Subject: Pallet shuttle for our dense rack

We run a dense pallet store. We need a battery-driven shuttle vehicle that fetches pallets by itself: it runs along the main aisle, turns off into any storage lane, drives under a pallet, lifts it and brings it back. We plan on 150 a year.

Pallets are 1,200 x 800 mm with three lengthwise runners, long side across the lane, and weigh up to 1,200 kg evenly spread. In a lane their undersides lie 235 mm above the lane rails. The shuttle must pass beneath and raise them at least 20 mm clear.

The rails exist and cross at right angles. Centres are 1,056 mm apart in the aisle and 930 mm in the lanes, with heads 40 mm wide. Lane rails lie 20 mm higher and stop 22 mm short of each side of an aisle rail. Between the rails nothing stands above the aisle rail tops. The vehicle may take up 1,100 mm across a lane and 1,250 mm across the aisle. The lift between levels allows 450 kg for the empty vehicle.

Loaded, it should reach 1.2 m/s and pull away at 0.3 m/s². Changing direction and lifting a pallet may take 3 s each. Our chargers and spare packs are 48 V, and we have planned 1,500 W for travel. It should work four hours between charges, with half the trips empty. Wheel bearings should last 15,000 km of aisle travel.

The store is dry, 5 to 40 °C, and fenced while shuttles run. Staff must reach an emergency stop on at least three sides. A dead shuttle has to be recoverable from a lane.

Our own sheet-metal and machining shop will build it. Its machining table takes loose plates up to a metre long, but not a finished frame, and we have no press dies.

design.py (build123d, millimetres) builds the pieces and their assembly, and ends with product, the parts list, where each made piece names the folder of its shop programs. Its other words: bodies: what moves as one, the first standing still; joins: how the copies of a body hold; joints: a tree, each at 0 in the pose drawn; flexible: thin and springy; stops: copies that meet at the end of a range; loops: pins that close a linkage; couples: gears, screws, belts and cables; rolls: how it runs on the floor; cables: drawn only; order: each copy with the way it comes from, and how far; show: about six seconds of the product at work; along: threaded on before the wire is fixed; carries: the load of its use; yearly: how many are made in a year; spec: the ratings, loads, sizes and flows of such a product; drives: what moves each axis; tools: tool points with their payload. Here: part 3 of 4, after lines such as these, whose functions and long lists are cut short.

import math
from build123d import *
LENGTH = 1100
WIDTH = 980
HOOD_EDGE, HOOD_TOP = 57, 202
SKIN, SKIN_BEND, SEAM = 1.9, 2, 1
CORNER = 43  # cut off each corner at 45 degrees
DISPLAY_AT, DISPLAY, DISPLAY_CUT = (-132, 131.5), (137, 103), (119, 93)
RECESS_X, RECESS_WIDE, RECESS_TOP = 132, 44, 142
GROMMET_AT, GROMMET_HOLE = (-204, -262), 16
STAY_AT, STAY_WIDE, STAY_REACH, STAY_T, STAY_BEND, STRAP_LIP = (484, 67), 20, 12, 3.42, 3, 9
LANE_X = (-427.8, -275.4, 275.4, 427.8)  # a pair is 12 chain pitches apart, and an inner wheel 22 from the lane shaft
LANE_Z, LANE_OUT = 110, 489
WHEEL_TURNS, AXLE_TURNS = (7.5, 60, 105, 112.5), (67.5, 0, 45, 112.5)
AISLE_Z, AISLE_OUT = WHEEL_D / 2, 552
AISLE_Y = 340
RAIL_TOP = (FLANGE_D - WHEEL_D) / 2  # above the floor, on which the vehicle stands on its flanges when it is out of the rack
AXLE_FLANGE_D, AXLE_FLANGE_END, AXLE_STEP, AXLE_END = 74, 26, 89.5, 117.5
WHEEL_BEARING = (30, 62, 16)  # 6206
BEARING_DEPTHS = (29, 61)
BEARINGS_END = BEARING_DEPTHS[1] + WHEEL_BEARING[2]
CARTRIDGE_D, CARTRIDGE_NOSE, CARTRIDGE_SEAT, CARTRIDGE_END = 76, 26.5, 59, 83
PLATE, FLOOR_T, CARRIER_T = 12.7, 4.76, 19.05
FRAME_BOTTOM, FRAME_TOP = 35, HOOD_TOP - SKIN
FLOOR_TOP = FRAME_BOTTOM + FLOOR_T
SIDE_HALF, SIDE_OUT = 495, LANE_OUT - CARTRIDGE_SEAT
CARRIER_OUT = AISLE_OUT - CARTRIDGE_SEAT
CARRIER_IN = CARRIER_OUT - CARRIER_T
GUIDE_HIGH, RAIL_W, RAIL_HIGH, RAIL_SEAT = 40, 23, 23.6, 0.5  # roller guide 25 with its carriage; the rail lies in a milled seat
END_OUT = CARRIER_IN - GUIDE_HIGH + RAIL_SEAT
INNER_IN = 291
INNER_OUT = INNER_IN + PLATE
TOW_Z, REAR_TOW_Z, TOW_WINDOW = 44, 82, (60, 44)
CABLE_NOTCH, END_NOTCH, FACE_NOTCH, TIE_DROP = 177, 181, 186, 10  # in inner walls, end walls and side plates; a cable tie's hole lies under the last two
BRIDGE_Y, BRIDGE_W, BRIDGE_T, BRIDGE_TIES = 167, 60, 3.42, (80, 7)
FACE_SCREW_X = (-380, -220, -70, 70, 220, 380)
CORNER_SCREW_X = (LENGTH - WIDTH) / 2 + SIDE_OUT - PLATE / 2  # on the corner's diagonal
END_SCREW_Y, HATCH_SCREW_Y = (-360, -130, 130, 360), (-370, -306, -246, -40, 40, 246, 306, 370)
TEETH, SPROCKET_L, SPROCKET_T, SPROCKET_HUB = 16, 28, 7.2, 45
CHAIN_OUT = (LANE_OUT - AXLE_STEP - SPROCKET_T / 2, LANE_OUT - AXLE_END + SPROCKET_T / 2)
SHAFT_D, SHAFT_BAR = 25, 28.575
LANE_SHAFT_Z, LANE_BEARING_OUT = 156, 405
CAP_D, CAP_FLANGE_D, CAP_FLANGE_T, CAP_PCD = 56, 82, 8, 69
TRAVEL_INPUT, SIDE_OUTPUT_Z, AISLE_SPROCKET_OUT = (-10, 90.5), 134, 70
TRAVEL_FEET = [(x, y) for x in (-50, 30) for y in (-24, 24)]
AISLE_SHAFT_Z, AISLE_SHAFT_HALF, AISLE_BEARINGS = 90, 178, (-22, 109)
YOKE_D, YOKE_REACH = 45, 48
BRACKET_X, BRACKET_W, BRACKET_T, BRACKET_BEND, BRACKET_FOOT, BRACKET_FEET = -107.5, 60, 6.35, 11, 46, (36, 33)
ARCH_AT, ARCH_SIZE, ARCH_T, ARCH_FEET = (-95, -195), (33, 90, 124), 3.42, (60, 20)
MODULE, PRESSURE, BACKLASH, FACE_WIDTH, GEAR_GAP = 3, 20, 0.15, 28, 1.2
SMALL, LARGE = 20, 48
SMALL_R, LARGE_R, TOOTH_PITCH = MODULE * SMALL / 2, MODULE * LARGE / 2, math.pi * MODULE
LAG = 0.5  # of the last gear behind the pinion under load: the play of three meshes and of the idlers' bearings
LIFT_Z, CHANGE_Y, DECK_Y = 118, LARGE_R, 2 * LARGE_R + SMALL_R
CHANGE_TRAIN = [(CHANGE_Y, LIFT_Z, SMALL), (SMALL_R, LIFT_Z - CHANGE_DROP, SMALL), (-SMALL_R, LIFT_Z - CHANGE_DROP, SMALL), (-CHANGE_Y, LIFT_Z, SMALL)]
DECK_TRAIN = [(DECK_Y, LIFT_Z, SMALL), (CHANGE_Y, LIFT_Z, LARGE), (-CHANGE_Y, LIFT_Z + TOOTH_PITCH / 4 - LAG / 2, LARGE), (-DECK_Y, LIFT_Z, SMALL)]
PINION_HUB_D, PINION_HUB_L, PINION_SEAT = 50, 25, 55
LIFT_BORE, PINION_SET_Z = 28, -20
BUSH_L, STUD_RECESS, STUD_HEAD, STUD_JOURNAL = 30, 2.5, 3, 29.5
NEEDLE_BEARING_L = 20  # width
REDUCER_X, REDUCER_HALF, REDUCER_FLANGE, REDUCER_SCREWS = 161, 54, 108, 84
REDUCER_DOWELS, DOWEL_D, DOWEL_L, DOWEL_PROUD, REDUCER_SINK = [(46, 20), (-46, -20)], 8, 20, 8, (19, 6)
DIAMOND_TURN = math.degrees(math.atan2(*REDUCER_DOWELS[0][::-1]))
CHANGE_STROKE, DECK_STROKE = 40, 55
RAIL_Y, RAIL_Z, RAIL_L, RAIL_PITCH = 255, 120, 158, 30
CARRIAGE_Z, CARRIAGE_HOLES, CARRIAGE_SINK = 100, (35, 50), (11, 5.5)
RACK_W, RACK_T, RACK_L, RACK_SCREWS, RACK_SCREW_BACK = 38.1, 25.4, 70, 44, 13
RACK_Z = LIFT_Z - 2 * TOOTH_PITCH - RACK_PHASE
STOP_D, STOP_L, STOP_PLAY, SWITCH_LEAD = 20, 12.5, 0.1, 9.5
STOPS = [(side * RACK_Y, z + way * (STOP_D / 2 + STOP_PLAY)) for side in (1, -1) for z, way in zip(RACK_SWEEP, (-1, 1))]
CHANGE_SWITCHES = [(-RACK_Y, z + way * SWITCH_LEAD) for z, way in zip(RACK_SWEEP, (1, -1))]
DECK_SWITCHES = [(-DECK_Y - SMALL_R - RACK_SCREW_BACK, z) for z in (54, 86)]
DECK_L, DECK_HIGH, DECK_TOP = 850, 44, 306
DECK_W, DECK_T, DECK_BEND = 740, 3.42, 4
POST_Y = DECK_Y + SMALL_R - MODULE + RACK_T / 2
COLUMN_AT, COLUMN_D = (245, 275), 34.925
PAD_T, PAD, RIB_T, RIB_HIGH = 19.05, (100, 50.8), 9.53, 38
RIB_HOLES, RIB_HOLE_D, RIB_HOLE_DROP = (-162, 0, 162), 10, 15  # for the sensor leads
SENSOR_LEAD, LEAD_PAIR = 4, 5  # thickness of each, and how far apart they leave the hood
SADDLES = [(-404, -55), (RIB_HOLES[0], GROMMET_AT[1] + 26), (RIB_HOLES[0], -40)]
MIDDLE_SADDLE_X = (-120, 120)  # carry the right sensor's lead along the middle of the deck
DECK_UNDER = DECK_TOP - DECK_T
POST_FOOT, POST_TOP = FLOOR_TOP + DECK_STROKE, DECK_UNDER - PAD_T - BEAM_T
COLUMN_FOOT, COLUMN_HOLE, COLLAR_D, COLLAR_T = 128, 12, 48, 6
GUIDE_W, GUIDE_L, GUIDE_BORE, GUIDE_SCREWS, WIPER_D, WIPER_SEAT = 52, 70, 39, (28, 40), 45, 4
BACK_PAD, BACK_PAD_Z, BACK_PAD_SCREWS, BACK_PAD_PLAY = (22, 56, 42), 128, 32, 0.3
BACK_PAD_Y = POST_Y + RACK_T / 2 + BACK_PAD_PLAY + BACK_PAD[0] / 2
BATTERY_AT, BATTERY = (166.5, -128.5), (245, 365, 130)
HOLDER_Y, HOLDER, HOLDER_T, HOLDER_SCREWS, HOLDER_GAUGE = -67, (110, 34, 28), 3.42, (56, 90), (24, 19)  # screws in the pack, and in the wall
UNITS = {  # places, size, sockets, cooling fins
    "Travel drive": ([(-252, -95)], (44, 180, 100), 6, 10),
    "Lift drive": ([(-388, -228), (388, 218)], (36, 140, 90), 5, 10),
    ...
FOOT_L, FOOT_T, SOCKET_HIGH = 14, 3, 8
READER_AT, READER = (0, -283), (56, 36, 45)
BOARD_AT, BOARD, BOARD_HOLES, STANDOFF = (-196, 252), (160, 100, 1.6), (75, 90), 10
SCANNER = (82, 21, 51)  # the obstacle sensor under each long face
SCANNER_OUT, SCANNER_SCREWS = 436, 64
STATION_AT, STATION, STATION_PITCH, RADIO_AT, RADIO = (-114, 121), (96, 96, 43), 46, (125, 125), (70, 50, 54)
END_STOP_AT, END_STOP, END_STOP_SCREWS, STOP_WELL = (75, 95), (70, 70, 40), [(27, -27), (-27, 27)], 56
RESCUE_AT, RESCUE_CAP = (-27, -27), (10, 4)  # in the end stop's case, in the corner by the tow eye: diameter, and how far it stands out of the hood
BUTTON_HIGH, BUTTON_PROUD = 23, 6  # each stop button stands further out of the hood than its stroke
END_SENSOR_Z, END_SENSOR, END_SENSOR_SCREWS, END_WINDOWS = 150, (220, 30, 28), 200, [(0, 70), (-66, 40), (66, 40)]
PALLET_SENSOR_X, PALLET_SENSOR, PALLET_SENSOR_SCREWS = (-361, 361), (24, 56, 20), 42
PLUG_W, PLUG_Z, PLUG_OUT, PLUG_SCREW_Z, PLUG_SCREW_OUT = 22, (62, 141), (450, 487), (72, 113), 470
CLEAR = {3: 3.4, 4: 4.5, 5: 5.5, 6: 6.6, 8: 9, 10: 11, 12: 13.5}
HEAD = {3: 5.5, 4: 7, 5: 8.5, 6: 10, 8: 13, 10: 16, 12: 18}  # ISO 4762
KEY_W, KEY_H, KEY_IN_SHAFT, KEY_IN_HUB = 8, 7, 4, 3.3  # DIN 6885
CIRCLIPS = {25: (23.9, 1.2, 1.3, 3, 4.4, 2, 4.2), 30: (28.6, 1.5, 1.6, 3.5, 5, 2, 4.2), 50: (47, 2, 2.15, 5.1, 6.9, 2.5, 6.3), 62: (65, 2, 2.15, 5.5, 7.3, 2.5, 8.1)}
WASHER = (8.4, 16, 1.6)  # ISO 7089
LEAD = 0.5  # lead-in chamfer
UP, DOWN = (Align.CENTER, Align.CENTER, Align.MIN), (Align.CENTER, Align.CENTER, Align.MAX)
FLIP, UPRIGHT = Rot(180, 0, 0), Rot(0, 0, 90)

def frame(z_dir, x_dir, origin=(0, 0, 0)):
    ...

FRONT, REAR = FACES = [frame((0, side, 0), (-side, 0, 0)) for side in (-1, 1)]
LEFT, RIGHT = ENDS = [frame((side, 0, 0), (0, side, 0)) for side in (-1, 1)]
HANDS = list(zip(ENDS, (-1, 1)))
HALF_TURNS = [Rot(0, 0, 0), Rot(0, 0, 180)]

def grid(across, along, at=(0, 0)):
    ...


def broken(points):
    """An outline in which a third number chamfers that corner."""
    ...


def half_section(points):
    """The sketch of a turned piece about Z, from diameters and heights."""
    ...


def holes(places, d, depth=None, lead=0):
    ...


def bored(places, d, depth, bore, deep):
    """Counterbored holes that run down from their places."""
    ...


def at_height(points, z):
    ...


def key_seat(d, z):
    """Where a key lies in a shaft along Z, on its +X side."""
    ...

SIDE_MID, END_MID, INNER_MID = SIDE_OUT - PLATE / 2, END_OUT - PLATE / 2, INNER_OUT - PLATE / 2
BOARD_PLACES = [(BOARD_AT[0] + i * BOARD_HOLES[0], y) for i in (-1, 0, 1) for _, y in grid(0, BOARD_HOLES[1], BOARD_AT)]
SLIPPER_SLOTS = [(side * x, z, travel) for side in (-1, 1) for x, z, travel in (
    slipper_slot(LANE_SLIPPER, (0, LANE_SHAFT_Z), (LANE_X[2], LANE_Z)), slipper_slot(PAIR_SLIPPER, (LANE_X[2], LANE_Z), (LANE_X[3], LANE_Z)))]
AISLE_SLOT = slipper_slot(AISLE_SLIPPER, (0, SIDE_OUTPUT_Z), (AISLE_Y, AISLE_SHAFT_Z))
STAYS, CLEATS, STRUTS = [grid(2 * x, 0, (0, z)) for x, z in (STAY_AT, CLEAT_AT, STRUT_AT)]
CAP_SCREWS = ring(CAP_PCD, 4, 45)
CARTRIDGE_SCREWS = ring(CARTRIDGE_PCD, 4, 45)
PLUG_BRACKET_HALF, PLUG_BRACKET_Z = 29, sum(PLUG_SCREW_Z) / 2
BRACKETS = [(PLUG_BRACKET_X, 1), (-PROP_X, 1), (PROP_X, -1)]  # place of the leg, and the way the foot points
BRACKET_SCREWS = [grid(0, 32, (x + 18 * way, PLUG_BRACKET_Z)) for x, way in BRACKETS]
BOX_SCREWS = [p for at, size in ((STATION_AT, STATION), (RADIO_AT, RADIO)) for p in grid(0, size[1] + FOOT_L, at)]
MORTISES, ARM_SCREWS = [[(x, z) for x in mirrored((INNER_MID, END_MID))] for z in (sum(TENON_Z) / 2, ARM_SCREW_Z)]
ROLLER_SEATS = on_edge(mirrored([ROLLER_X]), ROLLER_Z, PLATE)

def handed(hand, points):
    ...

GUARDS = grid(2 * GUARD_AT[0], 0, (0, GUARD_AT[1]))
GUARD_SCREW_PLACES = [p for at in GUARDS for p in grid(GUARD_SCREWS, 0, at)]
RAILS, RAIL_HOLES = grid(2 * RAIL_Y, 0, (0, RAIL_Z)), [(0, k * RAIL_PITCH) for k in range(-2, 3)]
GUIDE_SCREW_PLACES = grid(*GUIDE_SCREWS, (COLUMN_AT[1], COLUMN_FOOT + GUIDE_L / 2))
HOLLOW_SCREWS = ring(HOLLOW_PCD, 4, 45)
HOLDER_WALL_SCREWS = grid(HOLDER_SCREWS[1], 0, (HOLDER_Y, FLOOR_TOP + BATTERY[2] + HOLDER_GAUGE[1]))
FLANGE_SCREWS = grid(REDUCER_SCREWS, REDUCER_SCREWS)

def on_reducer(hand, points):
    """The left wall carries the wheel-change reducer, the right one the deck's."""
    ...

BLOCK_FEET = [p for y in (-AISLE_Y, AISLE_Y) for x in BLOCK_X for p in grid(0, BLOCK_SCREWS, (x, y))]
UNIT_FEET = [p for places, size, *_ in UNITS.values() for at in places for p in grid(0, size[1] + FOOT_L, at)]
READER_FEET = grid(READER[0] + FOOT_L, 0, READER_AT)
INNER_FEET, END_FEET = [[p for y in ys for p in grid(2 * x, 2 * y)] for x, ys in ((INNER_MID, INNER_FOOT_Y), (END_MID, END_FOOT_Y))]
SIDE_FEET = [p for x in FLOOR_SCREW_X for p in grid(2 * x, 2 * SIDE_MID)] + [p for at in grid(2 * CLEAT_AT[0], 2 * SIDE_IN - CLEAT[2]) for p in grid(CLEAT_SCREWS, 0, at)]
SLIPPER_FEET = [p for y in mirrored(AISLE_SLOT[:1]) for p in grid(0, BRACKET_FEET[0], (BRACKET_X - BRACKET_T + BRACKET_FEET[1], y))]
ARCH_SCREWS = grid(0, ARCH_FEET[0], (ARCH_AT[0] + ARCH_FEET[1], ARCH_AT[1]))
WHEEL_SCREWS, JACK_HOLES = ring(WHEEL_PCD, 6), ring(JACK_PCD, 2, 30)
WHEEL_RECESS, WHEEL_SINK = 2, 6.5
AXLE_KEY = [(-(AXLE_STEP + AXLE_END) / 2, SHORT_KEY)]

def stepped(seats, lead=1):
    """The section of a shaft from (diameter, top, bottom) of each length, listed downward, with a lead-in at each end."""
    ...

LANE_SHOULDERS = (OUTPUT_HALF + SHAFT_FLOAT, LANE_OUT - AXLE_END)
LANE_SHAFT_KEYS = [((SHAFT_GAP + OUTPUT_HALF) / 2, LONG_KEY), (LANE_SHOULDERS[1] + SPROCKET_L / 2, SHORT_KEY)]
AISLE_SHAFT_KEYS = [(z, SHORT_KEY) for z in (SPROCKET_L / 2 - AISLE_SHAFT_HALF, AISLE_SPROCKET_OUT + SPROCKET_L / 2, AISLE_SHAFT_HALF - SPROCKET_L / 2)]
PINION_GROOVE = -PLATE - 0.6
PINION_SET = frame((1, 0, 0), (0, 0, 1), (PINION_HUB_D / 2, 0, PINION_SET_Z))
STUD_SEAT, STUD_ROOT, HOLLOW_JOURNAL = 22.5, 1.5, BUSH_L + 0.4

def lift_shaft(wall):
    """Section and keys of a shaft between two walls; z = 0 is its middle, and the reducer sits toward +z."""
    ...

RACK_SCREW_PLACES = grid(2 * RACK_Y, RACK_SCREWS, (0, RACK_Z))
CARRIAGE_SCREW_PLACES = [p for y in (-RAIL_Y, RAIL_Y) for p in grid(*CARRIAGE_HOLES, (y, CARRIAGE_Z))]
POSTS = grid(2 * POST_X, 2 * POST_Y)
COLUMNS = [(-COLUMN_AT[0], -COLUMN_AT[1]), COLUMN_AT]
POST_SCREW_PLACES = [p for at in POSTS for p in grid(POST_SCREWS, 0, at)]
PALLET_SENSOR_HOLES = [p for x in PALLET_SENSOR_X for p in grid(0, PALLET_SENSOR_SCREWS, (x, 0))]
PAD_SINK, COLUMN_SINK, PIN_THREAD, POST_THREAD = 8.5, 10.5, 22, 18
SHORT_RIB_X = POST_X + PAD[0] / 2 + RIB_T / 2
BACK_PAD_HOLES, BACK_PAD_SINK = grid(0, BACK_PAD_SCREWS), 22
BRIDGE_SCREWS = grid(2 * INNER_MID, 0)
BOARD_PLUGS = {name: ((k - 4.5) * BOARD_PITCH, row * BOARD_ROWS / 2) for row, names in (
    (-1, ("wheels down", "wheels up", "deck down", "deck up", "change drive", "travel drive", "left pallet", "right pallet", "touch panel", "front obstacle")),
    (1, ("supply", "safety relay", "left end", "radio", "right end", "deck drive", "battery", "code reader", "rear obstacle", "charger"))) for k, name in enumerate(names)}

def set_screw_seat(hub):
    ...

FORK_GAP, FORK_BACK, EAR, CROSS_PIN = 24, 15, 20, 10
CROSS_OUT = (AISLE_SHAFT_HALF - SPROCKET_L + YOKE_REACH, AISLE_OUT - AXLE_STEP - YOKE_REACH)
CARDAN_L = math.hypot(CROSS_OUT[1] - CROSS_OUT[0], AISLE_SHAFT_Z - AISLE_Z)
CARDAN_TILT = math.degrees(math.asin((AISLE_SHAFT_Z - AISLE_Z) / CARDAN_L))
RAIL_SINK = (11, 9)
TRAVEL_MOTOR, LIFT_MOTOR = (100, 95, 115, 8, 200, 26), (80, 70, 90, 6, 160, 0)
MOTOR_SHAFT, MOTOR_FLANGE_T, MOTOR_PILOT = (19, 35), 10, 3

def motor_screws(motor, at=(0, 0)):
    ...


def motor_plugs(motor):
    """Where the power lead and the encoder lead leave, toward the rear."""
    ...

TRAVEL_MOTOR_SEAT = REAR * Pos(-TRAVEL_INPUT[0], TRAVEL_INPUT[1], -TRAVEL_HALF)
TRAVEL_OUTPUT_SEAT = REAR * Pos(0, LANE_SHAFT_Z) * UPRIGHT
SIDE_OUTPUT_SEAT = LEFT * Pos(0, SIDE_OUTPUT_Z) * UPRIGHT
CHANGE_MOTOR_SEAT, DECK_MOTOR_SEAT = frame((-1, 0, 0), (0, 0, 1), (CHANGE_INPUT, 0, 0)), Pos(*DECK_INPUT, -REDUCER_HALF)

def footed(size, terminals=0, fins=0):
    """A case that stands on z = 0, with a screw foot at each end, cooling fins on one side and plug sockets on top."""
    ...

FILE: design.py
BATTERY_PLUG, BATTERY_PLUG_SIZE = (20, -34, BATTERY[2]), (40, 70, 22)
BATTERY_SCREWS = grid(0, HOLDER_SCREWS[0], (INNER_IN - HOLDER_GAUGE[0] - BATTERY_AT[0], HOLDER_Y - BATTERY_AT[1]))


def make_battery():
    with BuildPart() as battery:
        Box(*BATTERY, align=UP)
        fillet(battery.edges().filter_by(Axis.Z), 6)
        with Locations(*at_height(grid(0, BATTERY[1] - 100), BATTERY[2])):  # grips
            Box(110, 30, 18, align=DOWN, mode=Mode.SUBTRACT)
        with Locations(BATTERY_PLUG):
            Box(*BATTERY_PLUG_SIZE, align=UP)
        holes(at_height(BATTERY_SCREWS, BATTERY[2]), 6, 15)
    return battery.part


BEZEL_T, BEZEL_NOTCH, DISPLAY_DEEP, GLASS, CLAMP_AT = 5, (14, 6), 30, (120, 90, 1), DISPLAY_CUT[0] / 2 - 0.5


def make_touch_panel():
    with BuildPart() as panel:
        with BuildSketch():
            RectangleRounded(*DISPLAY, 3)
        extrude(amount=BEZEL_T)
        chamfer(panel.edges().group_by(Axis.Z)[-1], 2)
        Box(DISPLAY_CUT[0] - 1, DISPLAY_CUT[1] - 1, DISPLAY_DEEP, align=DOWN)
        with Locations((0, 0, BEZEL_T)):
            Box(*GLASS, align=DOWN, mode=Mode.SUBTRACT)
        chamfer(panel.faces().sort_by(Axis.Z)[-1].inner_wires()[0].edges(), 0.8)  # the rim round the glass
        with Locations((0, DISPLAY[1] / 2)):
            Box(*BEZEL_NOTCH, BEZEL_T, align=UP, mode=Mode.SUBTRACT)
        with Locations(*at_height(grid(2 * CLAMP_AT, 0), -16)):
            Box(8, 20, 4, mode=Mode.SUBTRACT)
    return panel.part


def make_touch_glass():
    with BuildPart() as glass:
        Box(*GLASS[:2], GLASS[2] / 2, align=UP)
    return glass.part


def make_panel_clamp():
    with BuildPart() as clamp:
        with BuildSketch(Plane.XZ):
            Polygon((0, -SKIN), (0, -14), (-4, -14), (-4, -18), (7, -18), (7, -SKIN), align=None)
        extrude(amount=10, both=True)
    return clamp.part


PLUG_DEEP, CONTACT_Z, CONTACTS = PLUG_OUT[1] - PLUG_OUT[0], 109, (15, 24, 6)
PLUG_HOLES = [frame((-1, 0, 0), (0, 1, 0), (-PLUG_W / 2, z, PLUG_SCREW_OUT - PLUG_OUT[1])) for z in PLUG_SCREW_Z]


def make_charging_connector():
    """Its mouth is z = 0, and y is the height above the rail."""
    neck = PLUG_BRACKET_Z + PLUG_BRACKET_HALF + 1
    with BuildPart() as connector:
        with BuildSketch():
            half = PLUG_W / 2
            Polygon(*broken([(half, PLUG_Z[0], 5), (half, neck), (half + 2.5, neck), (half + 2.5, PLUG_Z[1], 5), (-half - 2.5, PLUG_Z[1], 5), (-half - 2.5, neck), (-half, neck), (-half, PLUG_Z[0], 5)]), align=None)
        extrude(amount=PLUG_DEEP, dir=(0, 0, -1))
        with Locations((0, CONTACT_Z)):
            Box(*CONTACTS, align=DOWN, mode=Mode.SUBTRACT)
        with Locations((0, 82)):
            Box(CONTACTS[0], 22, 4, align=DOWN, mode=Mode.SUBTRACT)  # the latch pocket
        holes(PLUG_HOLES, 4, 10)
    return connector.part


def make_charging_contacts():
    with BuildPart() as contacts:
        Box(*CONTACTS[:2], CONTACTS[2] - 1, align=UP)
        with Locations((0, 0, 2)):
            Box(CONTACTS[0], 2, CONTACTS[2], align=UP, mode=Mode.SUBTRACT)
    return contacts.part


SCANNER_LENS, SCANNER_SINK = (69, 10, 2), 6
SCANNER_HOLES = [frame((0, -1, 0), (1, 0, 0), (x, -SCANNER[1] / 2, SIDE_MID - SCANNER_OUT)) for x, _ in grid(SCANNER_SCREWS, 0)]


def make_obstacle_sensor():
    with BuildPart() as sensor:
        Box(*SCANNER, align=DOWN)
        with Locations((0, -2)):
            Box(*SCANNER_LENS, align=DOWN, mode=Mode.SUBTRACT)
        bored(SCANNER_HOLES, CLEAR[5], SCANNER[1], HEAD[5] + 1, SCANNER_SINK)
    return sensor.part


def make_lens(size):
    with BuildPart() as lens:
        with BuildSketch():
            RectangleRounded(*size[:2], 3 if size[1] > 12 else 0.5)
        extrude(amount=size[2])
    return lens.part


def make_end_sensor():
    with BuildPart() as sensor:
        Box(*END_SENSOR, align=DOWN)
        holes(grid(END_SENSOR_SCREWS, 0), 4, 10)
    return sensor.part


PALLET_SENSOR_SINK = 3


def make_pallet_sensor():
    """Hangs under the deck, z = 0, and looks up through it."""
    with BuildPart() as sensor:
        Box(*PALLET_SENSOR, align=DOWN)
        Cylinder(6, DECK_T - 1, align=UP)
        bored([Pos(*p, -PALLET_SENSOR[2]) * FLIP for p in grid(0, PALLET_SENSOR_SCREWS)], CLEAR[3], PALLET_SENSOR[2], HEAD[3] + 1, PALLET_SENSOR_SINK)
    return sensor.part


SWITCH_L, SWITCH_PROUD = 28, 0.4


def make_end_switch():
    """Its lock nut bears on z = 0, and it is set 1 from a rack or 2.9 from a post."""
    with BuildPart() as switch:
        revolve(half_section(stepped([(12, SWITCH_L, -PLATE - SWITCH_PROUD)])), Axis.Z)
        with BuildSketch():
            RegularPolygon(8.5, 6, major_radius=False)
        extrude(amount=4)
    return switch.part


def make_stop_station():
    return footed(STATION)


def make_radio():
    return footed(RADIO)


WELL_DEEP = BUTTON_HIGH - BUTTON_PROUD - SKIN


def make_end_stop_case():
    """Screwed behind an end panel, z = 0."""
    with BuildPart() as case:
        Box(*END_STOP, align=DOWN)
        fillet(case.edges().filter_by(Axis.Z), 4)
        holes([(0, 0)], STOP_WELL, WELL_DEEP)
        holes(END_STOP_SCREWS, 4, 10)
    return case.part


def make_stop_button():
    with BuildPart() as button:
        revolve(half_section([(0, 0), (22, 0), (22, 10), (40, 11), (40, 17), (28, BUTTON_HIGH), (0, BUTTON_HIGH)]), Axis.Z)
    return button.part


def make_key_switch():
    with BuildPart() as switch:
        Cylinder(14.5, 6, align=UP)
        Box(3, 20, 16, align=UP)
    return switch.part


def make_reset_button():
    with BuildPart() as button:
        revolve(half_section([(0, 0), (29, 0), (29, 10, 1), (23, 10), (23, 8), (0, 8)]), Axis.Z)
    return button.part


def make_end_rescue_socket():
    """Its screw cap stands on the end stop's case, z = 0, and reaches out through the panel."""
    wide, high = RESCUE_CAP[0], SKIN + RESCUE_CAP[1]
    with BuildPart() as cap:
        revolve(half_section([(0, 0), (wide, 0), (wide, high, 1), (0, high)]), Axis.Z)
    return cap.part


def make_rescue_socket():
    """Under its screw cap."""
    with BuildPart() as cap:
        revolve(half_section([(0, 0), (29, 0), (29, 3), (22, 3), (22, 14, 1), (0, 14)]), Axis.Z)
    return cap.part


# ======== Where each copy goes, on which body, and in what order
PLACES, BODIES, JOINS, JOINTS, COUPLES, LOOPS, ORDER = {}, {"chassis": []}, [], [], [], [], []
X, Y, Z = Vector(1, 0, 0), Vector(0, 1, 0), Vector(0, 0, 1)
CLEAR_OF_HOOD = 220


def place(name, at, body="chassis"):
    PLACES.setdefault(name, []).append(at)
    BODIES.setdefault(body, []).append(f"{name}-{len(PLACES[name])}")
    return BODIES[body][-1]


def numbers(vector):
    return [round(v, 4) for v in vector]


def above_floor(point):
    return numbers(Vector(point) + Z * RAIL_TOP)


def axis_of(at):
    return Plane(at).z_dir


def put(copies, way=None, travel=CLEAR_OF_HOOD, then=None):
    """A step of the order; then is a second move on the way out."""
    step = {"put": [copies] if isinstance(copies, str) else list(copies)}
    if then is not None:
        return {**step, "path": [numbers(way * travel), numbers(then * CLEAR_OF_HOOD)]}
    return step if way is None else {**step, "from": numbers(way), "travel": travel}


def group(steps, name, way=Z, travel=CLEAR_OF_HOOD, then=None):
    return [{"group": name, "steps": steps}, put("@" + name, way, travel, then)]


def screws(name, seats, body="chassis", travel=50):
    """Screws that all go in the same way, and their step."""
    return put([place(name, at, body) for at in seats], axis_of(seats[0]), travel)


def on(at, points, z=0, flip=False):
    return [at * Pos(*p, z) * (FLIP if flip else Pos()) for p in points]


def from_below(name, points):
    """Screws up through the floor."""
    return screws(name, on(Pos(), points, FRAME_BOTTOM, True))


def hinge(name, at, axis, parent="chassis", **more):
    JOINTS.append({"name": name, "type": "hinge", "on": parent, "moves": name, "at": above_floor(at.position), "axis": numbers(axis), **more})


def couple(follows, drive, between, **how):
    COUPLES.append({"follows": follows, "drive": drive, "between": between, **how})


def keyed(name, shaft, d, keys, body):
    return put([place(name, shaft * key_seat(d, z), body) for z, _ in keys], Plane(shaft).x_dir, 20)


def circlip(name, d, groove_top, seat, body, way, travel, then=None):
    """Opened with pliers, it snaps into the groove of seat."""
    clip = place(name, groove_top * Pos(0, 0, -CIRCLIPS[d][1]), body)
    JOINS.append([clip, seat, "snap"])
    return put(clip, way, travel, then)


def bearing(name, at, inner, outer="chassis"):
    return [place(name + " inner ring", at, inner), place(name + " outer ring", at, outer)]


def sprocket(name, at, way, travel, body):
    """A sprocket pushed on from way, and its set screw."""
    copy = place(name, at, body)
    return copy, [put(copy, way, travel), screws("Hub set screw", [at * set_screw_seat(SPROCKET_HUB)], body, 15)]


def turned_over(at):
    return at * Pos(0, 0, SPROCKET_L) * FLIP


# ---- The frame. The inner walls are fitted out first, while a straight driver reaches them.
floor = place("Floor plate", Pos(0, 0, FLOOR_TOP))
END_WALLS, INNER_WALLS = [end * Pos(0, 0, END_OUT) for end in ENDS], [end * Pos(0, 0, INNER_OUT) for end in ENDS]
SIDES = [face * Pos(0, 0, SIDE_OUT) for face in FACES]
end_walls = [place(f"{side} end wall", at) for side, at in zip(("Left", "Right"), END_WALLS)]
inner_walls = [place(f"{side} inner wall", at) for side, at in zip(("Left", "Right"), INNER_WALLS)]
sides = [place("Side plate", at) for at in SIDES]
ORDER += [put(floor), put(inner_walls, Z), from_below("Frame screw", INNER_FEET)]


# ---- Both lifts: a reducer with its servo, a cross shaft, and a gear train on each of two walls.
def phases(train):
    """The angle of one tooth of each gear, from +Y toward +Z; the pinion's keyway points up, and each idler lies toward its loaded flank."""
    turns, lag = [90], LAG / len(train) * (1 if train is DECK_TRAIN else -1)
    for (y, z, teeth), (next_y, next_z, next_teeth) in zip(train, train[1:]):
        line = math.degrees(math.atan2(next_z - z, next_y - y))
        turns.append(line + 180 + (line - turns[-1]) * teeth / next_teeth + (180 + 360 * lag / TOOTH_PITCH) / next_teeth)
        lag = -lag
    return turns


def gear_seat(wall, hand, train, k):
    return wall * Pos(hand * train[k][0], train[k][1]), Rot(0, 0, 90 + hand * (phases(train)[k] - 90))


def servo(kind, motor, seat, joint, ratio, input_name, output):
    """A servo on its reducer: the copy of the reducer's input, the motor's two parts, and their steps."""
    body = f"{joint} rotor"
    shaft, parts = place(input_name, seat, body), [place(f"{kind} motor", seat), place(f"{kind} rotor", seat, body)]
    hinge(body, seat, axis_of(seat))
    couple(body, joint, [shaft, output], ratio=ratio, unit=True)
    return shaft, parts, [put(parts, -axis_of(seat), 45), screws(f"{kind} motor screw", on(seat, motor_screws(motor), -MOTOR_FLANGE_T, True), travel=25)]

def lift(name, train, walls, wall_copies, span, hand, motor_seat):
    """Builds one lift up to its racks. Gives the motor, the pinions, and the steps for pinions, gearmotor, idlers and shaft."""
    body, first, pinion_steps, idler_steps, set_screws = f"{name} shaft", [], [], [], []
    for wall, wall_copy, side in zip(walls, wall_copies, (-1, 1)):
        at, turn = gear_seat(wall, side, train, 0)
        bush = place("Pinion bush", at)
        first.append(place("Pinion", at * turn, body))
        JOINS.append([bush, wall_copy, "press"])
        pinion_steps.extend([put(bush, axis_of(at), 20, Z), put(first[-1], axis_of(at), 40, Z), circlip("Pinion circlip", PINION_HUB_D, at * Pos(0, 0, PINION_GROOVE), first[-1], body, -axis_of(at), 20, Z)])
        set_screws.append(at * turn * PINION_SET * Pos(0, 0, LIFT_BORE / 2 + KEY_H - KEY_IN_SHAFT + 8 - PINION_HUB_D / 2))
    line = ENDS[hand > 0] * Pos(hand * train[0][0], LIFT_Z)
    case, title = line * Pos(0, 0, REDUCER_X), name.capitalize()
    hinge(body, line, X)
    output = place(f"{title} reducer output", case * UPRIGHT, body)
    shaft, motor, steps = servo("Lift", LIFT_MOTOR, case * motor_seat, body, 300, f"{title} reducer input", output)
    mount = INNER_WALLS[hand > 0]
    round_seat, diamond_seat = on(mount, on_reducer(hand, REDUCER_DOWELS), -PLATE - DOWEL_PROUD)
    dowels = [place("Reducer dowel", round_seat), place("Diamond pin", diamond_seat * Rot(0, 0, DIAMOND_TURN))]
    JOINS.extend([dowel, inner_walls[hand > 0], "press"] for dowel in dowels)
    motor_steps = [
        put(dowels, axis_of(mount), 25), *group([put([place(f"{title} reducer", case), output, shaft]), *steps], f"{name} gearmotor", -axis_of(case), 15, Z),
        screws("Reducer screw", on(mount, on_reducer(hand, FLANGE_SCREWS), -REDUCER_SINK[1]), travel=60)]
    for wall, side in zip(walls, (-1, 1)):
        driver, driving = first[side > 0], body
        for k, (_, _, teeth) in list(enumerate(train))[1:]:
            at, turn = gear_seat(wall, side, train, k)
            idler_body, size = f"{name} {'right' if side > 0 else 'left'} gear {k + 1}", "Small" if teeth == SMALL else "Large"
            idler, stud = place(f"{size} idler", at * turn, idler_body), place("Gear stud" if teeth == SMALL else "Hollow stud", at)
            middle = at * Pos(0, 0, GEAR_GAP + (FACE_WIDTH - (NEEDLE_BEARING_L if teeth == SMALL else BUSH_L)) / 2)
            lining = [place(part, middle, idler_body) for part in (("Needle cup", "Needle cage") if teeth == SMALL else ("Large idler bush",))]
            JOINS.append([lining[0], idler, "press"])
            idler_steps.extend(group([put(idler), put(lining, axis_of(at), 35), put(stud, axis_of(at), 40)], idler_body, axis_of(at), 38, Z))
            idler_steps.append(screws("Stud screw", on(at, [(0, 0)], STUD_SEAT)) if teeth == SMALL else screws("Hollow stud screw", on(at, HOLLOW_SCREWS, HOLLOW_JOURNAL + STUD_HEAD)))
            hinge(idler_body, at, X)
            couple(idler_body, driving, [idler, driver], ratio=-train[k - 1][2] / teeth)
            driver, driving = idler, idler_body
    _, d, keys = lift_shaft(span)
    shaft_steps = group([put(place(f"{title} shaft", line * UPRIGHT, body)), keyed("Lift key", line * UPRIGHT, d, keys[::2], body), keyed("Reducer key", line * UPRIGHT, d, keys[1:2], body)], body, -X, 2 * END_OUT + 100)
    return motor, first, dict(pinions=pinion_steps, gearmotor=motor_steps, idlers=idler_steps, shaft=[*shaft_steps, screws("Pinion set screw", set_screws, body, 80)])


deck_motor, deck_pinions, deck_steps = lift("deck", DECK_TRAIN, INNER_WALLS, inner_walls, INNER_OUT, 1, DECK_MOTOR_SEAT)
change_motor, change_pinions, change_steps = lift("change", CHANGE_TRAIN, END_WALLS, end_walls, END_OUT, -1, CHANGE_MOTOR_SEAT)
ORDER += deck_steps["pinions"] + deck_steps["gearmotor"] + change_steps["gearmotor"] + deck_steps["idlers"]
MM_A_DEGREE = math.radians(SMALL_R)

# ---- Posts and columns
posts, collars, guides = [], [], []
for x, y in POSTS:
    way, wall = math.copysign(1, y), INNER_WALLS[x > 0]
    posts.append(place("Post", frame((0, -way, 0), (way, 0, 0), (x, way * (DECK_Y + SMALL_R), 0)), "deck"))
    at = wall * Pos(math.copysign(BACK_PAD_Y, x * y), BACK_PAD_Z, BACK_PAD[2])
    ORDER += [put(place("Back pad", at), Z), screws("Pad screw", on(at, BACK_PAD_HOLES, -BACK_PAD_SINK), travel=60), put(posts[-1], axis_of(wall), 50, Z)]
for turn, wall in zip(HALF_TURNS[::-1], INNER_WALLS):
    top, foot = turn * Pos(*COLUMN_AT, COLUMN_FOOT + GUIDE_L), turn * Pos(*COLUMN_AT, COLUMN_FOOT)
    guides.append(place("Column guide", top))
    bushes, wiper = [place("Column bush", at) for at in (foot, top * Pos(0, 0, -WIPER_SEAT - LEAD - BUSH_L))], place("Column wiper", top * Pos(0, 0, -WIPER_SEAT))
    collars.append(place("Column collar", foot, "deck"))
    JOINS += [[copy, guides[-1], "press"] for copy in (*bushes, wiper)]
    ORDER += group([
        put(guides[-1]), put(bushes[0], -Z, 35), put(bushes[1], Z, 40), put(wiper, Z, 10), put(place("Column", turn * Pos(*COLUMN_AT, POST_TOP), "deck"), Z, 90),
        put(collars[-1], -Z, 10), screws("Column screw", [foot * Pos(0, 0, -COLLAR_T) * FLIP], "deck")], f"column {len(guides)}")
    ORDER.append(screws("Guide screw", on(wall, GUIDE_SCREW_PLACES), travel=30))

# ---- Twelve cartridges, each with its axle
WHEELS = []


def cartridge(name, seat, turn, wheel_turn, parent, axis):
    at, inward = seat * Rot(0, 0, turn), -axis_of(seat)
    hinge(name, seat, axis, parent)
    WHEELS.append((name, seat * Rot(0, 0, wheel_turn)))
    first, second = [bearing("Wheel bearing", seat * Pos(0, 0, -depth - WHEEL_BEARING[2]), name, parent) for depth in BEARING_DEPTHS]
    between = seat * Pos(0, 0, -BEARING_DEPTHS[0] - WHEEL_BEARING[2])
    # A tube backs the first inner ring while the axle goes in, and the second bearing is pressed by both rings: no force passes the balls.
    return [
        put(housing := place("Cartridge", seat, parent)), put(first, inward, 65), put(axle := place("Axle", at, name), -inward, 100),
        put([place("Bearing spacer", between, parent), place("Inner spacer", between, name)], inward, 80), put(second, inward, 65),
        circlip("Cartridge circlip", WHEEL_BEARING[1], seat * Pos(0, 0, -BEARINGS_END), housing, parent, inward, 50),
        circlip("Axle circlip", WHEEL_BEARING[0], at * Pos(0, 0, -BEARINGS_END), axle, name, inward, 50), keyed("Short key", at, SHAFT_D, AXLE_KEY, name)]


# ---- The side plates, each with four cartridges, go over the tenons of all four walls; only then are the screws in the floor tightened.
ORDER += [put(end_walls, Z), from_below("Frame screw", END_FEET)]
lane_sprockets = []
for face, plate, plate_copy, side, leftmost in zip(FACES, SIDES, sides, ("front", "rear"), (0, 3)):
    side_steps = [put(plate_copy), put([place("Floor cleat", plate * Pos(x, 0, -PLATE)) for x, _ in CLEATS], -axis_of(plate), 30), screws("Cleat screw", on(plate, CLEATS))]
    for k, x in enumerate(LANE_X):
        name, seat = f"{side} lane wheel {k + 1}", face * Pos(x, LANE_Z, LANE_OUT)
        steps, at = cartridge(name, seat, AXLE_TURNS[k], WHEEL_TURNS[k], "chassis", Y), seat * Rot(0, 0, AXLE_TURNS[k]) * Pos(0, 0, -AXLE_END)
        copy, more = sprocket("Double sprocket" if k in (1, 2) else "Sprocket", at if k == leftmost else turned_over(at), -axis_of(seat), 35, name)
        lane_sprockets.append((name, copy))
        side_steps += [*group(steps + more, name, axis_of(seat), 80), screws("Cartridge screw", on(seat, CARTRIDGE_SCREWS, -CARTRIDGE_SEAT - PLATE, True), travel=75)]
    ORDER += [*group(side_steps, f"{side} side", axis_of(plate), 80), screws("Arm screw", on(plate, ARM_SCREWS))]
ORDER += [from_below("Frame screw", SIDE_FEET), *change_steps["pinions"], *change_steps["idlers"], *deck_steps["shaft"], *change_steps["shaft"]]

# ---- The aisle shafts
aisle_sprockets = []
for k, name in enumerate(("front aisle shaft", "rear aisle shaft")):
    line = LEFT * Pos((AISLE_Y, -AISLE_Y)[k], AISLE_SHAFT_Z)
    at = line * UPRIGHT
    seat = at * Pos(0, 0, AISLE_SPROCKET_OUT)
    copy, steps = sprocket("Sprocket", turned_over(seat) if k else seat, -X, 120, name)
    aisle_sprockets.append(copy)
    shaft = place("Aisle shaft", at, name)
    steps = [put(shaft), keyed("Short key", at, SHAFT_D, AISLE_SHAFT_KEYS[1:2], name), *steps, circlip("Shaft circlip", SHAFT_D, at * Pos(0, 0, AISLE_BEARINGS[1]), shaft, name, -X, 80)]
    for seat in (line * Pos(0, 0, AISLE_BEARINGS[0]) * Rot(0, 180, 0), line * Pos(0, 0, AISLE_BEARINGS[1])):
        steps += [put(bearing("Shaft bearing", seat, name), axis_of(seat), 170), put(place("Bearing block", seat * Rot(0, 180, 0)), axis_of(seat), 170)]
    ORDER += group([*steps, keyed("Short key", at, SHAFT_D, AISLE_SHAFT_KEYS[::2], name)], name)
    hinge(name, line, X)
ORDER.append(from_below("Floor screw", BLOCK_FEET))

# ---- The code reader takes the mark in the middle of each cross beam as it passes, and the encoder counts on from there; over it, the travel unit with the lane shafts in its hollow output
ON_FLOOR = Pos(0, 0, FLOOR_TOP)
ORDER += [put(place("Code reader", ON_FLOOR * Pos(*READER_AT) * UPRIGHT), Z), screws("Unit screw", on(ON_FLOOR, READER_FEET, FOOT_T))]
hinge("travel", TRAVEL_OUTPUT_SEAT, Y)
hinge("side output", SIDE_OUTPUT_SEAT, X)
travel_output, side_output = place("Travel reducer output", TRAVEL_OUTPUT_SEAT, "travel"), place("Travel reducer side output", SIDE_OUTPUT_SEAT, "side output")
couple("side output", "travel", [side_output, travel_output], ratio=1, unit=True)
travel_input, travel_motor, motor_steps = servo("Travel", TRAVEL_MOTOR, TRAVEL_MOTOR_SEAT, "travel", 16, "Travel reducer input", travel_output)
side_sprocket, steps = sprocket("Drive sprocket", SIDE_OUTPUT_SEAT * Pos(0, 0, AISLE_SPROCKET_OUT), -X, 35, "side output")
travel_steps, lane_drivers = [put([place("Travel reducer", Pos()), travel_input, travel_output, side_output]), *motor_steps, *steps], []
for face, side in zip(FACES, ("front", "rear")):
    at, out = face * Pos(0, LANE_SHAFT_Z) * UPRIGHT, axis_of(face)
    copy, steps = sprocket("Double sprocket", at * Pos(0, 0, LANE_SHOULDERS[1]), out, 55, "travel")
    lane_drivers.append(copy)
    travel_steps += group([
        put(shaft := place("Lane shaft", at, "travel")), keyed("Long key", at, SHAFT_D, LANE_SHAFT_KEYS[:1], "travel"), keyed("Short key", at, SHAFT_D, LANE_SHAFT_KEYS[1:], "travel"), *steps,
        circlip("Shaft circlip", SHAFT_D, at * Pos(0, 0, LANE_BEARING_OUT), shaft, "travel", out, 20), put(bearing("Shaft bearing", at * Pos(0, 0, LANE_BEARING_OUT), "travel"), out, 20)], f"{side} lane shaft", out, 260)
ORDER += [*group(travel_steps, "travel unit"), from_below("Floor screw", TRAVEL_FEET)]
for side in SIDES:
    at = side * Pos(0, LANE_SHAFT_Z)
    ORDER += [put(place("Bearing cap", at), axis_of(at), 35), screws("Cap screw", on(at, CAP_SCREWS, CAP_FLANGE_T))]

# ---- Universal shafts, guide rails and the two wheel carriers
racks, stop_pins = [], []
for (end, hand), wall, side in zip(HANDS, END_WALLS, ("left", "right")):
    out, plate = axis_of(end), end * Pos(0, 0, CARRIER_OUT)
    steps, set_screws = [put(place("Wheel carrier", plate, "carriers"))], []
    for y, which in ((-AISLE_Y, "front"), (AISLE_Y, "rear")):
        name, shaft, seat = f"{side} {which} aisle wheel", f"{which} aisle shaft", end * Pos(hand * y, AISLE_Z, AISLE_OUT)
        steps += [*group(cartridge(name, seat, 90, 90, "carriers", X), name, out, 80), screws("Cartridge screw", on(seat, CARTRIDGE_SCREWS, -CARTRIDGE_SEAT - PLATE, True), "carriers")]
        inner, outer = end * Pos(hand * y, AISLE_SHAFT_Z, CROSS_OUT[0] - YOKE_REACH) * UPRIGHT, seat * Pos(0, 0, -AXLE_STEP) * UPRIGHT * FLIP
        near = end * Pos(hand * y, AISLE_SHAFT_Z, CROSS_OUT[0]) * Rot(CARDAN_TILT, 0, 0)
        far = near * Pos(0, 0, CARDAN_L)
        cross, tube, bar, far_cross = [f"{side} {which} {part}" for part in ("inner cross", "sleeve", "sliding bar", "outer cross")]
        ORDER.append(put([
            place("Universal yoke", inner, shaft), place("Universal cross", near, cross), place("Universal sleeve", near * FLIP, tube),
            place("Universal bar", far, bar), place("Universal cross", far, far_cross), place("Universal yoke", outer, name)], out, 330))
        hinge(cross, near, Y, shaft)
        hinge(tube, near, Plane(near).y_dir, cross)
        JOINTS.append({"name": bar, "type": "slide", "on": tube, "moves": bar, "at": above_floor(near.position), "axis": numbers(axis_of(near)), "range": [-2, 1]})
        hinge(far_cross, far, Plane(far).y_dir, bar)
        LOOPS += [{"between": [far_cross, name], "at": above_floor(far.position + Y * ear * (FORK_GAP + CROSS_PIN) / 2), "axis": numbers(Y)} for ear in (-1, 1)]
        near_set, far_set = inner * set_screw_seat(YOKE_D), outer * set_screw_seat(YOKE_D)
        set_screws += [screws("Hub set screw", [near_set], shaft, 12), put(place("Hub set screw", far_set, name), axis_of(far_set), 12, -out if axis_of(far_set).Y * y > 0 else None)]
        rail = wall * Pos(hand * y / AISLE_Y * RAIL_Y, RAIL_Z, -RAIL_SEAT)
        ORDER += [put(place("Guide rail", rail), out, 50), screws("Rail screw", on(rail, RAIL_HOLES, RAIL_HIGH - RAIL_SINK[1]))]
        ORDER.append(put(place("Guide carriage", rail * Pos(0, CARRIAGE_Z - RAIL_Z), "carriers"), Z))
    for way in (1, -1):
        racks.append(place("Rack", frame((0, -way, 0), X, (hand * (CARRIER_IN - RACK_W / 2), way * (CHANGE_Y + SMALL_R), RACK_Z)), "carriers"))
    stop_pins += [place("Stop pin", at) for at in on(wall, handed(hand, STOPS))]
    ORDER += [put(stop_pins[-len(STOPS):], out, 20), screws("Stop pin screw", on(wall, STOPS, STOP_L))]
    steps += [put(racks[-2:], -out, 20), screws("Rack screw", on(plate, RACK_SCREW_PLACES), "carriers")]
    steps.append(screws("Tow eye", on(plate, [(0, TOW_Z)]), "carriers"))
    ORDER += [*group(steps, f"{side} carrier", out, 80), screws("Carriage screw", on(plate, CARRIAGE_SCREW_PLACES, -CARRIAGE_SINK[1]), "carriers"), *set_screws]

# ---- Chains, their slippers, and the lane guide rollers
CHAINS = {"Pair chain": (LANE_X[1] - LANE_X[0], 0), "Lane chain": (LANE_X[2], LANE_Z - LANE_SHAFT_Z), "Aisle chain": (AISLE_Y, AISLE_SHAFT_Z - SIDE_OUTPUT_Z)}


def chain(name, at, follower, driver):
    copy = place(name, at)
    couple(follower[0], driver[0], [follower[1], driver[1]], belt=copy, ratio=1)
    ORDER.append({"put": [copy], "in_place": "opened"})


def slipper(at, thick):
    """Behind a plate whose outer face is at."""
    pin = place("Slipper pin", seat := at * Pos(0, 0, -thick))
    hinge(name := f"slipper {len(PLACES['Slipper pin'])}", seat, axis_of(seat))
    return [
        *group([put(pin), put(place("Chain slipper", seat, name), axis_of(at), 55)], name, -axis_of(at), 1, Z),
        put(place("Slipper washer", at), axis_of(at), 10), screws("Slipper screw", [at * Pos(0, 0, WASHER[2])], travel=30)]


def guide_roller(at):
    stud = place("Guide roller stud", at)
    hinge(name := f"guide roller {len(PLACES['Guide roller stud'])}", at, Z)
    return put([stud, place("Guide roller", at, name)], -Z, 15)


for face, side, driver, wheels, rows in zip(FACES, SIDES, lane_drivers, (lane_sprockets[:4], lane_sprockets[4:]), (CHAIN_OUT, CHAIN_OUT[::-1])):
    for x, z, _ in SLIPPER_SLOTS:
        ORDER += slipper(side * Pos(x, z), PLATE)
    chain("Lane chain", face * Pos(0, LANE_SHAFT_Z, rows[0]) * Rot(0, 180, 0), wheels[1], ("travel", driver))
    chain("Lane chain", face * Pos(0, LANE_SHAFT_Z, rows[1]), wheels[2], ("travel", driver))
    chain("Pair chain", face * Pos(LANE_X[0], LANE_Z, rows[1]), wheels[0], wheels[1])
    chain("Pair chain", face * Pos(LANE_X[2], LANE_Z, rows[0]), wheels[3], wheels[2])
    ORDER += [guide_roller(side * at) for at in ROLLER_SEATS]
for at, side in zip(on(LEFT, grid(2 * AISLE_SLOT[0], 0, (0, FLOOR_TOP)), BRACKET_T - BRACKET_X), ("rear", "front")):
    ORDER += group([put(place("Slipper bracket", at)), *slipper(at * Pos(0, AISLE_SLOT[1] - FLOOR_TOP), BRACKET_T)], f"{side} aisle tensioner")
ORDER.append(from_below("Frame screw", SLIPPER_FEET))
ORDER += [put(place("Cable arch", LEFT * Pos(-ARCH_AT[1], FLOOR_TOP, -ARCH_AT[0])), Z), from_below("Hood screw", ARCH_SCREWS)]
chain("Aisle chain", LEFT * Pos(0, SIDE_OUTPUT_Z, AISLE_SPROCKET_OUT + SPROCKET_T / 2), ("front aisle shaft", aisle_sprockets[0]), ("side output", side_sprocket))
chain("Aisle chain", LEFT * Pos(0, SIDE_OUTPUT_Z, AISLE_SPROCKET_OUT + SPROCKET_L - SPROCKET_T / 2) * Rot(0, 180, 0), ("rear aisle shaft", aisle_sprockets[1]), ("side output", side_sprocket))
for wall in END_WALLS:
    ORDER += [put([place("Chain guard", at) for at in on(wall, GUARDS, 0, True)], Z), screws("Hood screw", on(wall, GUARD_SCREW_PLACES, SKIN))]

# ---- The struts, then the battery
for at in on(RIGHT, STRUTS):
    ORDER.append(put([place("Strut", at), *[place("Strut tube", at * turn * Pos(0, 0, INNER_OUT)) for turn in (FLIP, Pos())]], Z))
ORDER += [screws("Strut screw", on(wall, STRUTS), travel=170) for wall in END_WALLS]
at = ON_FLOOR * Pos(*BATTERY_AT)
ORDER += [put(place("Battery", at), Z), put(place("Battery holder", RIGHT * Pos(HOLDER_Y, FLOOR_TOP + BATTERY[2], INNER_IN)), Z)]
ORDER += [screws("Frame screw", on(RIGHT, HOLDER_WALL_SCREWS, INNER_IN - HOLDER_T, True)), screws("Frame screw", on(at, BATTERY_SCREWS, BATTERY[2] + HOLDER_T))]

# ---- Electrics
for wall, switches in ((END_WALLS[0], CHANGE_SWITCHES), (INNER_WALLS[0], DECK_SWITCHES)):
    ORDER.append(screws("End switch", on(wall, handed(-1, switches), -PLATE, True), travel=25))
ORDER.append(put([place(name, ON_FLOOR * Pos(*at)) for name, (places, *_) in UNITS.items() for at in places], Z))
ORDER += [screws("Unit screw", on(ON_FLOOR, UNIT_FEET, FOOT_T), travel=CLEAR_OF_HOOD), screws("Board standoff", on(ON_FLOOR, BOARD_PLACES)), put(place("Control board", ON_FLOOR * Pos(*BOARD_AT, STANDOFF)), -X, 10, Z)]
ORDER.append(screws("Board screw", on(ON_FLOOR, BOARD_PLACES, STANDOFF + BOARD[2])))
for face in FACES:
    at = face * Pos(0, FRAME_BOTTOM + SCANNER[1] / 2, SCANNER_OUT)
    ORDER += [put([place("Obstacle sensor", at), place("Obstacle sensor lens", at * Pos(0, -2, -SCANNER_LENS[2]))], -Z, 30), screws("Sensor screw", [at * hole * Pos(0, 0, -SCANNER_SINK) for hole in SCANNER_HOLES])]
at = Pos(0, BRIDGE_Y, CABLE_NOTCH)
ORDER += [put(place("Cable bridge", at), Z), screws("Hood screw", on(at, BRIDGE_SCREWS, BRIDGE_T))]


def face_bracket(side, k):
    x, way = BRACKETS[k]
    return [put(place("Face bracket", side * frame(X * -way, Y * -way, (x, PLUG_BRACKET_Z, 0))), axis_of(side), 20), screws("Hood screw", on(side, BRACKET_SCREWS[k], SKIN))]


ORDER += face_bracket(SIDES[0], 0)
at = FRONT * Pos(RECESS_X, 0, PLUG_OUT[1])
ORDER += [put([place("Charging connector", at), place("Charging contacts", at * Pos(0, CONTACT_Z, -CONTACTS[2]))], -Y, 50), screws("Panel screw", [at * hole * Pos(0, 0, SKIN) for hole in PLUG_HOLES])]
ORDER += [step for side in SIDES for k in (1, 2) for step in face_bracket(side, k)]
at = SIDES[1] * Pos(*STATION_AT)
controls = zip(("Key switch", "Stop button", "Reset button", "Rescue socket"), on(at, grid(STATION_PITCH, STATION_PITCH), STATION[2]))
ORDER += [put([place("Stop station", at), *[place(*control) for control in controls]], Y, 20), put(place("Radio", SIDES[1] * Pos(*RADIO_AT)), Y, 20)]
ORDER += [screws("Unit screw", on(SIDES[1], BOX_SCREWS, FOOT_T)), screws("Tow eye", on(SIDES[1], [(0, REAR_TOW_Z)]))]

# ---- The wheels; the flanges of the aisle wheels lie behind the hood, so these go on first.
rims, lane_wheel_steps = {}, []
for name, at in WHEELS:
    pieces, steps = (("Aisle hub", "Aisle tread"), ORDER) if "aisle" in name else (("Wheel hub", "Tread"), lane_wheel_steps)
    hub, tread = rims[name] = [place(piece, at, name) for piece in pieces]
    JOINS.append([tread, hub, "overmould"])
    steps += [*group([put(hub), {"put": [tread], "in_place": "poured"}], f"{name} rim", axis_of(at), 60), screws("Wheel screw", on(at, WHEEL_SCREWS, -WHEEL_RECESS - WHEEL_SINK), name)]

# ---- The hood
TOP = Pos(0, 0, HOOD_TOP)
for k, (a, b) in enumerate(((1, -1), (-1, -1), (-1, 1), (1, 1))):
    foot, out = Vector(a * (LENGTH - CORNER) / 2, b * (WIDTH - CORNER) / 2), Vector(a, b).normalized()
    cover, strap = place("Corner cover", frame(Z, (-b, a, 0), foot)), place("Corner strap", frame(out, Z, foot - out * SKIN + Z * STAY_AT[1]))
    seat = frame((0, -b, 0), (0, 0, -a * b), (a * STAY_AT[0], b * SIDE_OUT, STAY_AT[1]))
    stay = place("Corner stay", seat)
    JOINS += [[strap, cover, "weld"], [stay, strap, "weld"]]  # spot welds, then MAG
    ORDER += [*group([put(cover), put(strap, -out, 20), put(stay, -out, 20)], f"corner {k + 1}", Y * b, 100), screws("Stay screw", [seat * Pos(0, 0, -STAY_T) * FLIP])]
panel, at = place("Front panel", Pos(0, -WIDTH / 2)), FRONT * Pos(*DISPLAY_AT, WIDTH / 2)
steps = [put(panel), put([display := place("Touch panel", at), glass := place("Touch glass", at * Pos(0, 0, BEZEL_T - GLASS[2]))], -Y, 40)]
JOINS.append([glass, display, "glue"])
for turn in HALF_TURNS:
    clamp = place("Panel clamp", at * turn * Pos(CLAMP_AT, 0))
    steps.append(put(clamp, Plane(at * turn).x_dir, 10))
    JOINS.append([clamp, display, "clamp"])
ORDER += [*group(steps, "front panel", -Y, 110), put(place("Rear panel", Rot(0, 0, 180) * Pos(0, -WIDTH / 2)), Y, 110)]
for end, hand in HANDS:
    at = end * Pos(0, END_SENSOR_Z, LENGTH / 2 - SKIN)
    sensor = [place("End sensor", at), *[place("Status lamp" if x else "End sensor lens", at * Pos(x, 0)) for x, _ in END_WINDOWS]]
    steps = [put(place("End panel", Rot(0, 0, 90 * hand) * Pos(0, -LENGTH / 2))), put(sensor, -axis_of(at), 10), screws("Panel screw", on(at, grid(END_SENSOR_SCREWS, 0), SKIN))]
    stop = end * Pos(*END_STOP_AT, LENGTH / 2 - SKIN)
    steps += [put([place("End stop case", stop), place("End stop button", stop * Pos(0, 0, -WELL_DEEP)), place("End rescue socket", stop * Pos(*RESCUE_AT))], -axis_of(at), 20), screws("Panel screw", on(stop, END_STOP_SCREWS, SKIN))]
    ORDER += group(steps, f"{'right' if hand > 0 else 'left'} end panel", axis_of(at), 260)
for turn, name in zip(HALF_TURNS, ("Grommet", "Blind grommet")):
    hatch, grommet = place("Hatch", turn * Pos(0, 0, FRAME_TOP)), place(name, turn * TOP * Pos(*GROMMET_AT))
    JOINS.append([grommet, hatch, "snap"])
    ORDER += [put(hatch, Z), put(grommet, Z, 10), put(place("Outer hatch", turn * Pos(0, 0, FRAME_TOP)), Z)]
HOOD_SCREWS = [(x, side * SIDE_MID) for side in (-1, 1) for x in (*FACE_SCREW_X, -CORNER_SCREW_X, CORNER_SCREW_X)] + [
    (side * x, y) for side in (-1, 1) for x, ys in ((END_MID, END_SCREW_Y), (INNER_MID, HATCH_SCREW_Y)) for y in ys]
ORDER.append(screws("Hood screw", on(TOP, HOOD_SCREWS)))

# ---- The beams, and on them the deck: pads and ribs are stitch welded under the tray and to each other, and the short sides' ribs to its rim.
UNDER, BEAMS = Pos(0, 0, DECK_UNDER), Pos(0, 0, DECK_UNDER - PAD_T)
ORDER.append(put([place("Deck beam", BEAMS * turn, "deck") for turn in HALF_TURNS], Z, 30))
ORDER += [screws("Post screw", on(BEAMS, POST_SCREW_PLACES, -PAD_SINK), "deck"), screws("Column screw", on(BEAMS, COLUMNS, -COLUMN_SINK), "deck")]
deck = place("Deck", Pos(0, 0, DECK_TOP), "deck")
pads = [place("Post pad", UNDER * Pos(*at), "deck") for at in POSTS]
ribs = [place("Long rib", UNDER * Pos(0, y) * Rot(90, 0, 0), "deck") for y in (-POST_Y, POST_Y)] + [place("Short rib", UNDER * Pos(x, 0) * UPRIGHT * Rot(90, 0, 0), "deck") for x in (-SHORT_RIB_X, SHORT_RIB_X)]

saddles = [place("Wire saddle", UNDER * Pos(*at), "deck") for at in SADDLES] + [place("Wire saddle", UNDER * Pos(x, 0) * UPRIGHT, "deck") for x in MIDDLE_SADDLE_X]
JOINS += [[copy, deck, "weld"] for copy in pads + ribs] + [[copy, deck, "glue"] for copy in saddles]
JOINS += [[pads[k], rib, "weld"] for k, (x, y) in enumerate(POSTS) for rib in (ribs[y > 0], ribs[2 + (x > 0)])]
ORDER += group([
    put(deck), put(pads, -Z, 50), put(ribs, -Z, 50), put([place("Pallet sensor", UNDER * Pos(x, 0), "deck") for x in PALLET_SENSOR_X] + saddles, -Z, 50),
    screws("Pallet sensor screw", on(UNDER, PALLET_SENSOR_HOLES, PALLET_SENSOR_SINK - PALLET_SENSOR[2], True), "deck")], "deck", Z, 60)
ORDER += [screws("Deck screw", on(UNDER, POSTS, -PAD_SINK), "deck"), *lane_wheel_steps]

JOINTS[:0] = [
    {"name": "wheel change", "type": "slide", "on": "chassis", "moves": "carriers", "at": above_floor(Z * AISLE_Z), "axis": numbers(Z), "range": [0, CHANGE_STROKE]},
    {"name": "deck lift", "type": "slide", "on": "chassis", "moves": "deck", "at": above_floor(Z * DECK_TOP), "axis": numbers(Z), "range": [-DECK_STROKE, 0]}]
couple("change shaft", "wheel change", [change_pinions[0], racks[0]], ratio=1 / MM_A_DEGREE)
couple("deck shaft", "deck lift", [deck_pinions[0], posts[1]], ratio=1 / MM_A_DEGREE)

# They are tied to the bridge, the arch and the struts, and at each notch; the ties and the plugs on their ends are not drawn
def socket(name, k, copy=0):
    """The mouth of a socket on top of a unit."""
    places, (_, long, high), count, _ = UNITS[name]
    return Vector(*places[copy], FLOOR_TOP + high + SOCKET_HIGH) + Y * (k - (count - 1) / 2) * long / count


def board(name):
    return Vector(*BOARD_AT, FLOOR_TOP + STANDOFF + BOARD[2]) + Vector(BOARD_PLUGS[name])


def battery(side, y):
    return Vector(*BATTERY_AT, FLOOR_TOP) + Vector(BATTERY_PLUG) + Vector(side * BATTERY_PLUG_SIZE[0] / 2, y, BATTERY_PLUG_SIZE[2] / 2)


def at_copy(name, k, *point):
    return (PLACES[name][k] * Pos(*point)).position


def lead(d, finish, start, end, way, onward=()):
    """way lists what changes from corner to corner; a bare letter takes the end's value. Corners are bent to 3.2 diameters."""
    corners = [start]
    for step in way.split():
        at = list(corners[-1])
        for move in step.split(","):
            k = "xyz".index(move[0])
            at[k] = float(move[1:] or list(end)[k])
        corners.append(Vector(*at))
    runs = [(b - a).normalized() for a, b in zip(corners, corners[1:])]
    points = [("chassis", start, runs[0])]
    for corner, before, after in zip(corners[1:], runs, runs[1:]):
        back = 3.2 * d * math.tan(math.radians(before.get_angle(after) / 2))
        points += [("chassis", corner - before * back, before), ("chassis", corner + after * back, after)]
    return {"d": d, "finish": finish, "through": [[body, above_floor(p), numbers(Vector(v).normalized())] for body, p, v in (*points, ("chassis", end, runs[-1]), *onward)]}


RED, BLACK, ORANGE, GREEN, VIOLET, GREY, YELLOW = "red plastic", "black rubber", "orange plastic", "green plastic", "#6b3f8f plastic", "grey plastic", "yellow plastic"
MOTOR_LEADS = [[at_copy(name, k, *p) for p in motor_plugs(motor)] for name, k, motor in (("Travel motor", 0, TRAVEL_MOTOR), ("Lift motor", 1, LIFT_MOTOR), ("Lift motor", 0, LIFT_MOTOR))]
LEFT_RISER, RIGHT_RISER = [Vector(*GROMMET_AT, HOOD_TOP + 2) + X * side * LEAD_PAIR / 2 for side in (-1, 1)]
UNDER_DECK, SENSOR_BACK = DECK_UNDER - RIB_HOLE_DROP, PALLET_SENSOR_X[1] - PALLET_SENSOR[0] / 2
# Both hang in loops that take up the deck's stroke.
LEFT_LOOP = [
    ("chassis", LEFT_RISER + Vector(0, 15, 15), Y), ("chassis", (-280, -170, HOOD_TOP + 6), (-1, 0.3, 0)), ("deck", (-402, -140, DECK_TOP - DECK_HIGH), (-0.8, 0.4, 1)),
    ("deck", (SADDLES[0][0], SADDLES[0][1] - 10, UNDER_DECK), Y), ("deck", (SADDLES[0][0], -16, UNDER_DECK), Y), ("deck", (SADDLES[0][0] + 16, 0, UNDER_DECK), X),
    ("deck", (PALLET_SENSOR_X[0] - PALLET_SENSOR[0] / 2, 0, UNDER_DECK), X)]
RIGHT_LOOP = [
    ("chassis", RIGHT_RISER + Vector(15, 0, 15), X), ("deck", (RIB_HOLES[0], GROMMET_AT[1], UNDER_DECK - 30), Z), ("deck", (SADDLES[1][0], SADDLES[1][1] - 4, UNDER_DECK), Y),
    ("deck", (RIB_HOLES[0], -30, UNDER_DECK), Y), ("deck", (RIB_HOLES[0] + 30, 0, UNDER_DECK), X), ("deck", (SENSOR_BACK, 0, UNDER_DECK), X)]
STATION_LEADS = [at_copy("Stop station", 0, x, STATION[1] / 2, STATION[2] / 2) for x in (-34, -22, -10)]
END_STOP_LEADS = [at_copy("End stop case", k, -END_STOP[0] / 2, 20, 6 - END_STOP[2]) for k in (0, 1)]
CABLES = [
    lead(8, RED, battery(1, -22), socket("Fuse", 0), "x216 x244,z192 x y z"),  # battery plus, 16 mm2
    lead(8, BLACK, battery(1, 22), socket("Power terminal", 1), "x216 x244,z192 x y z"),  # battery minus, 16 mm2
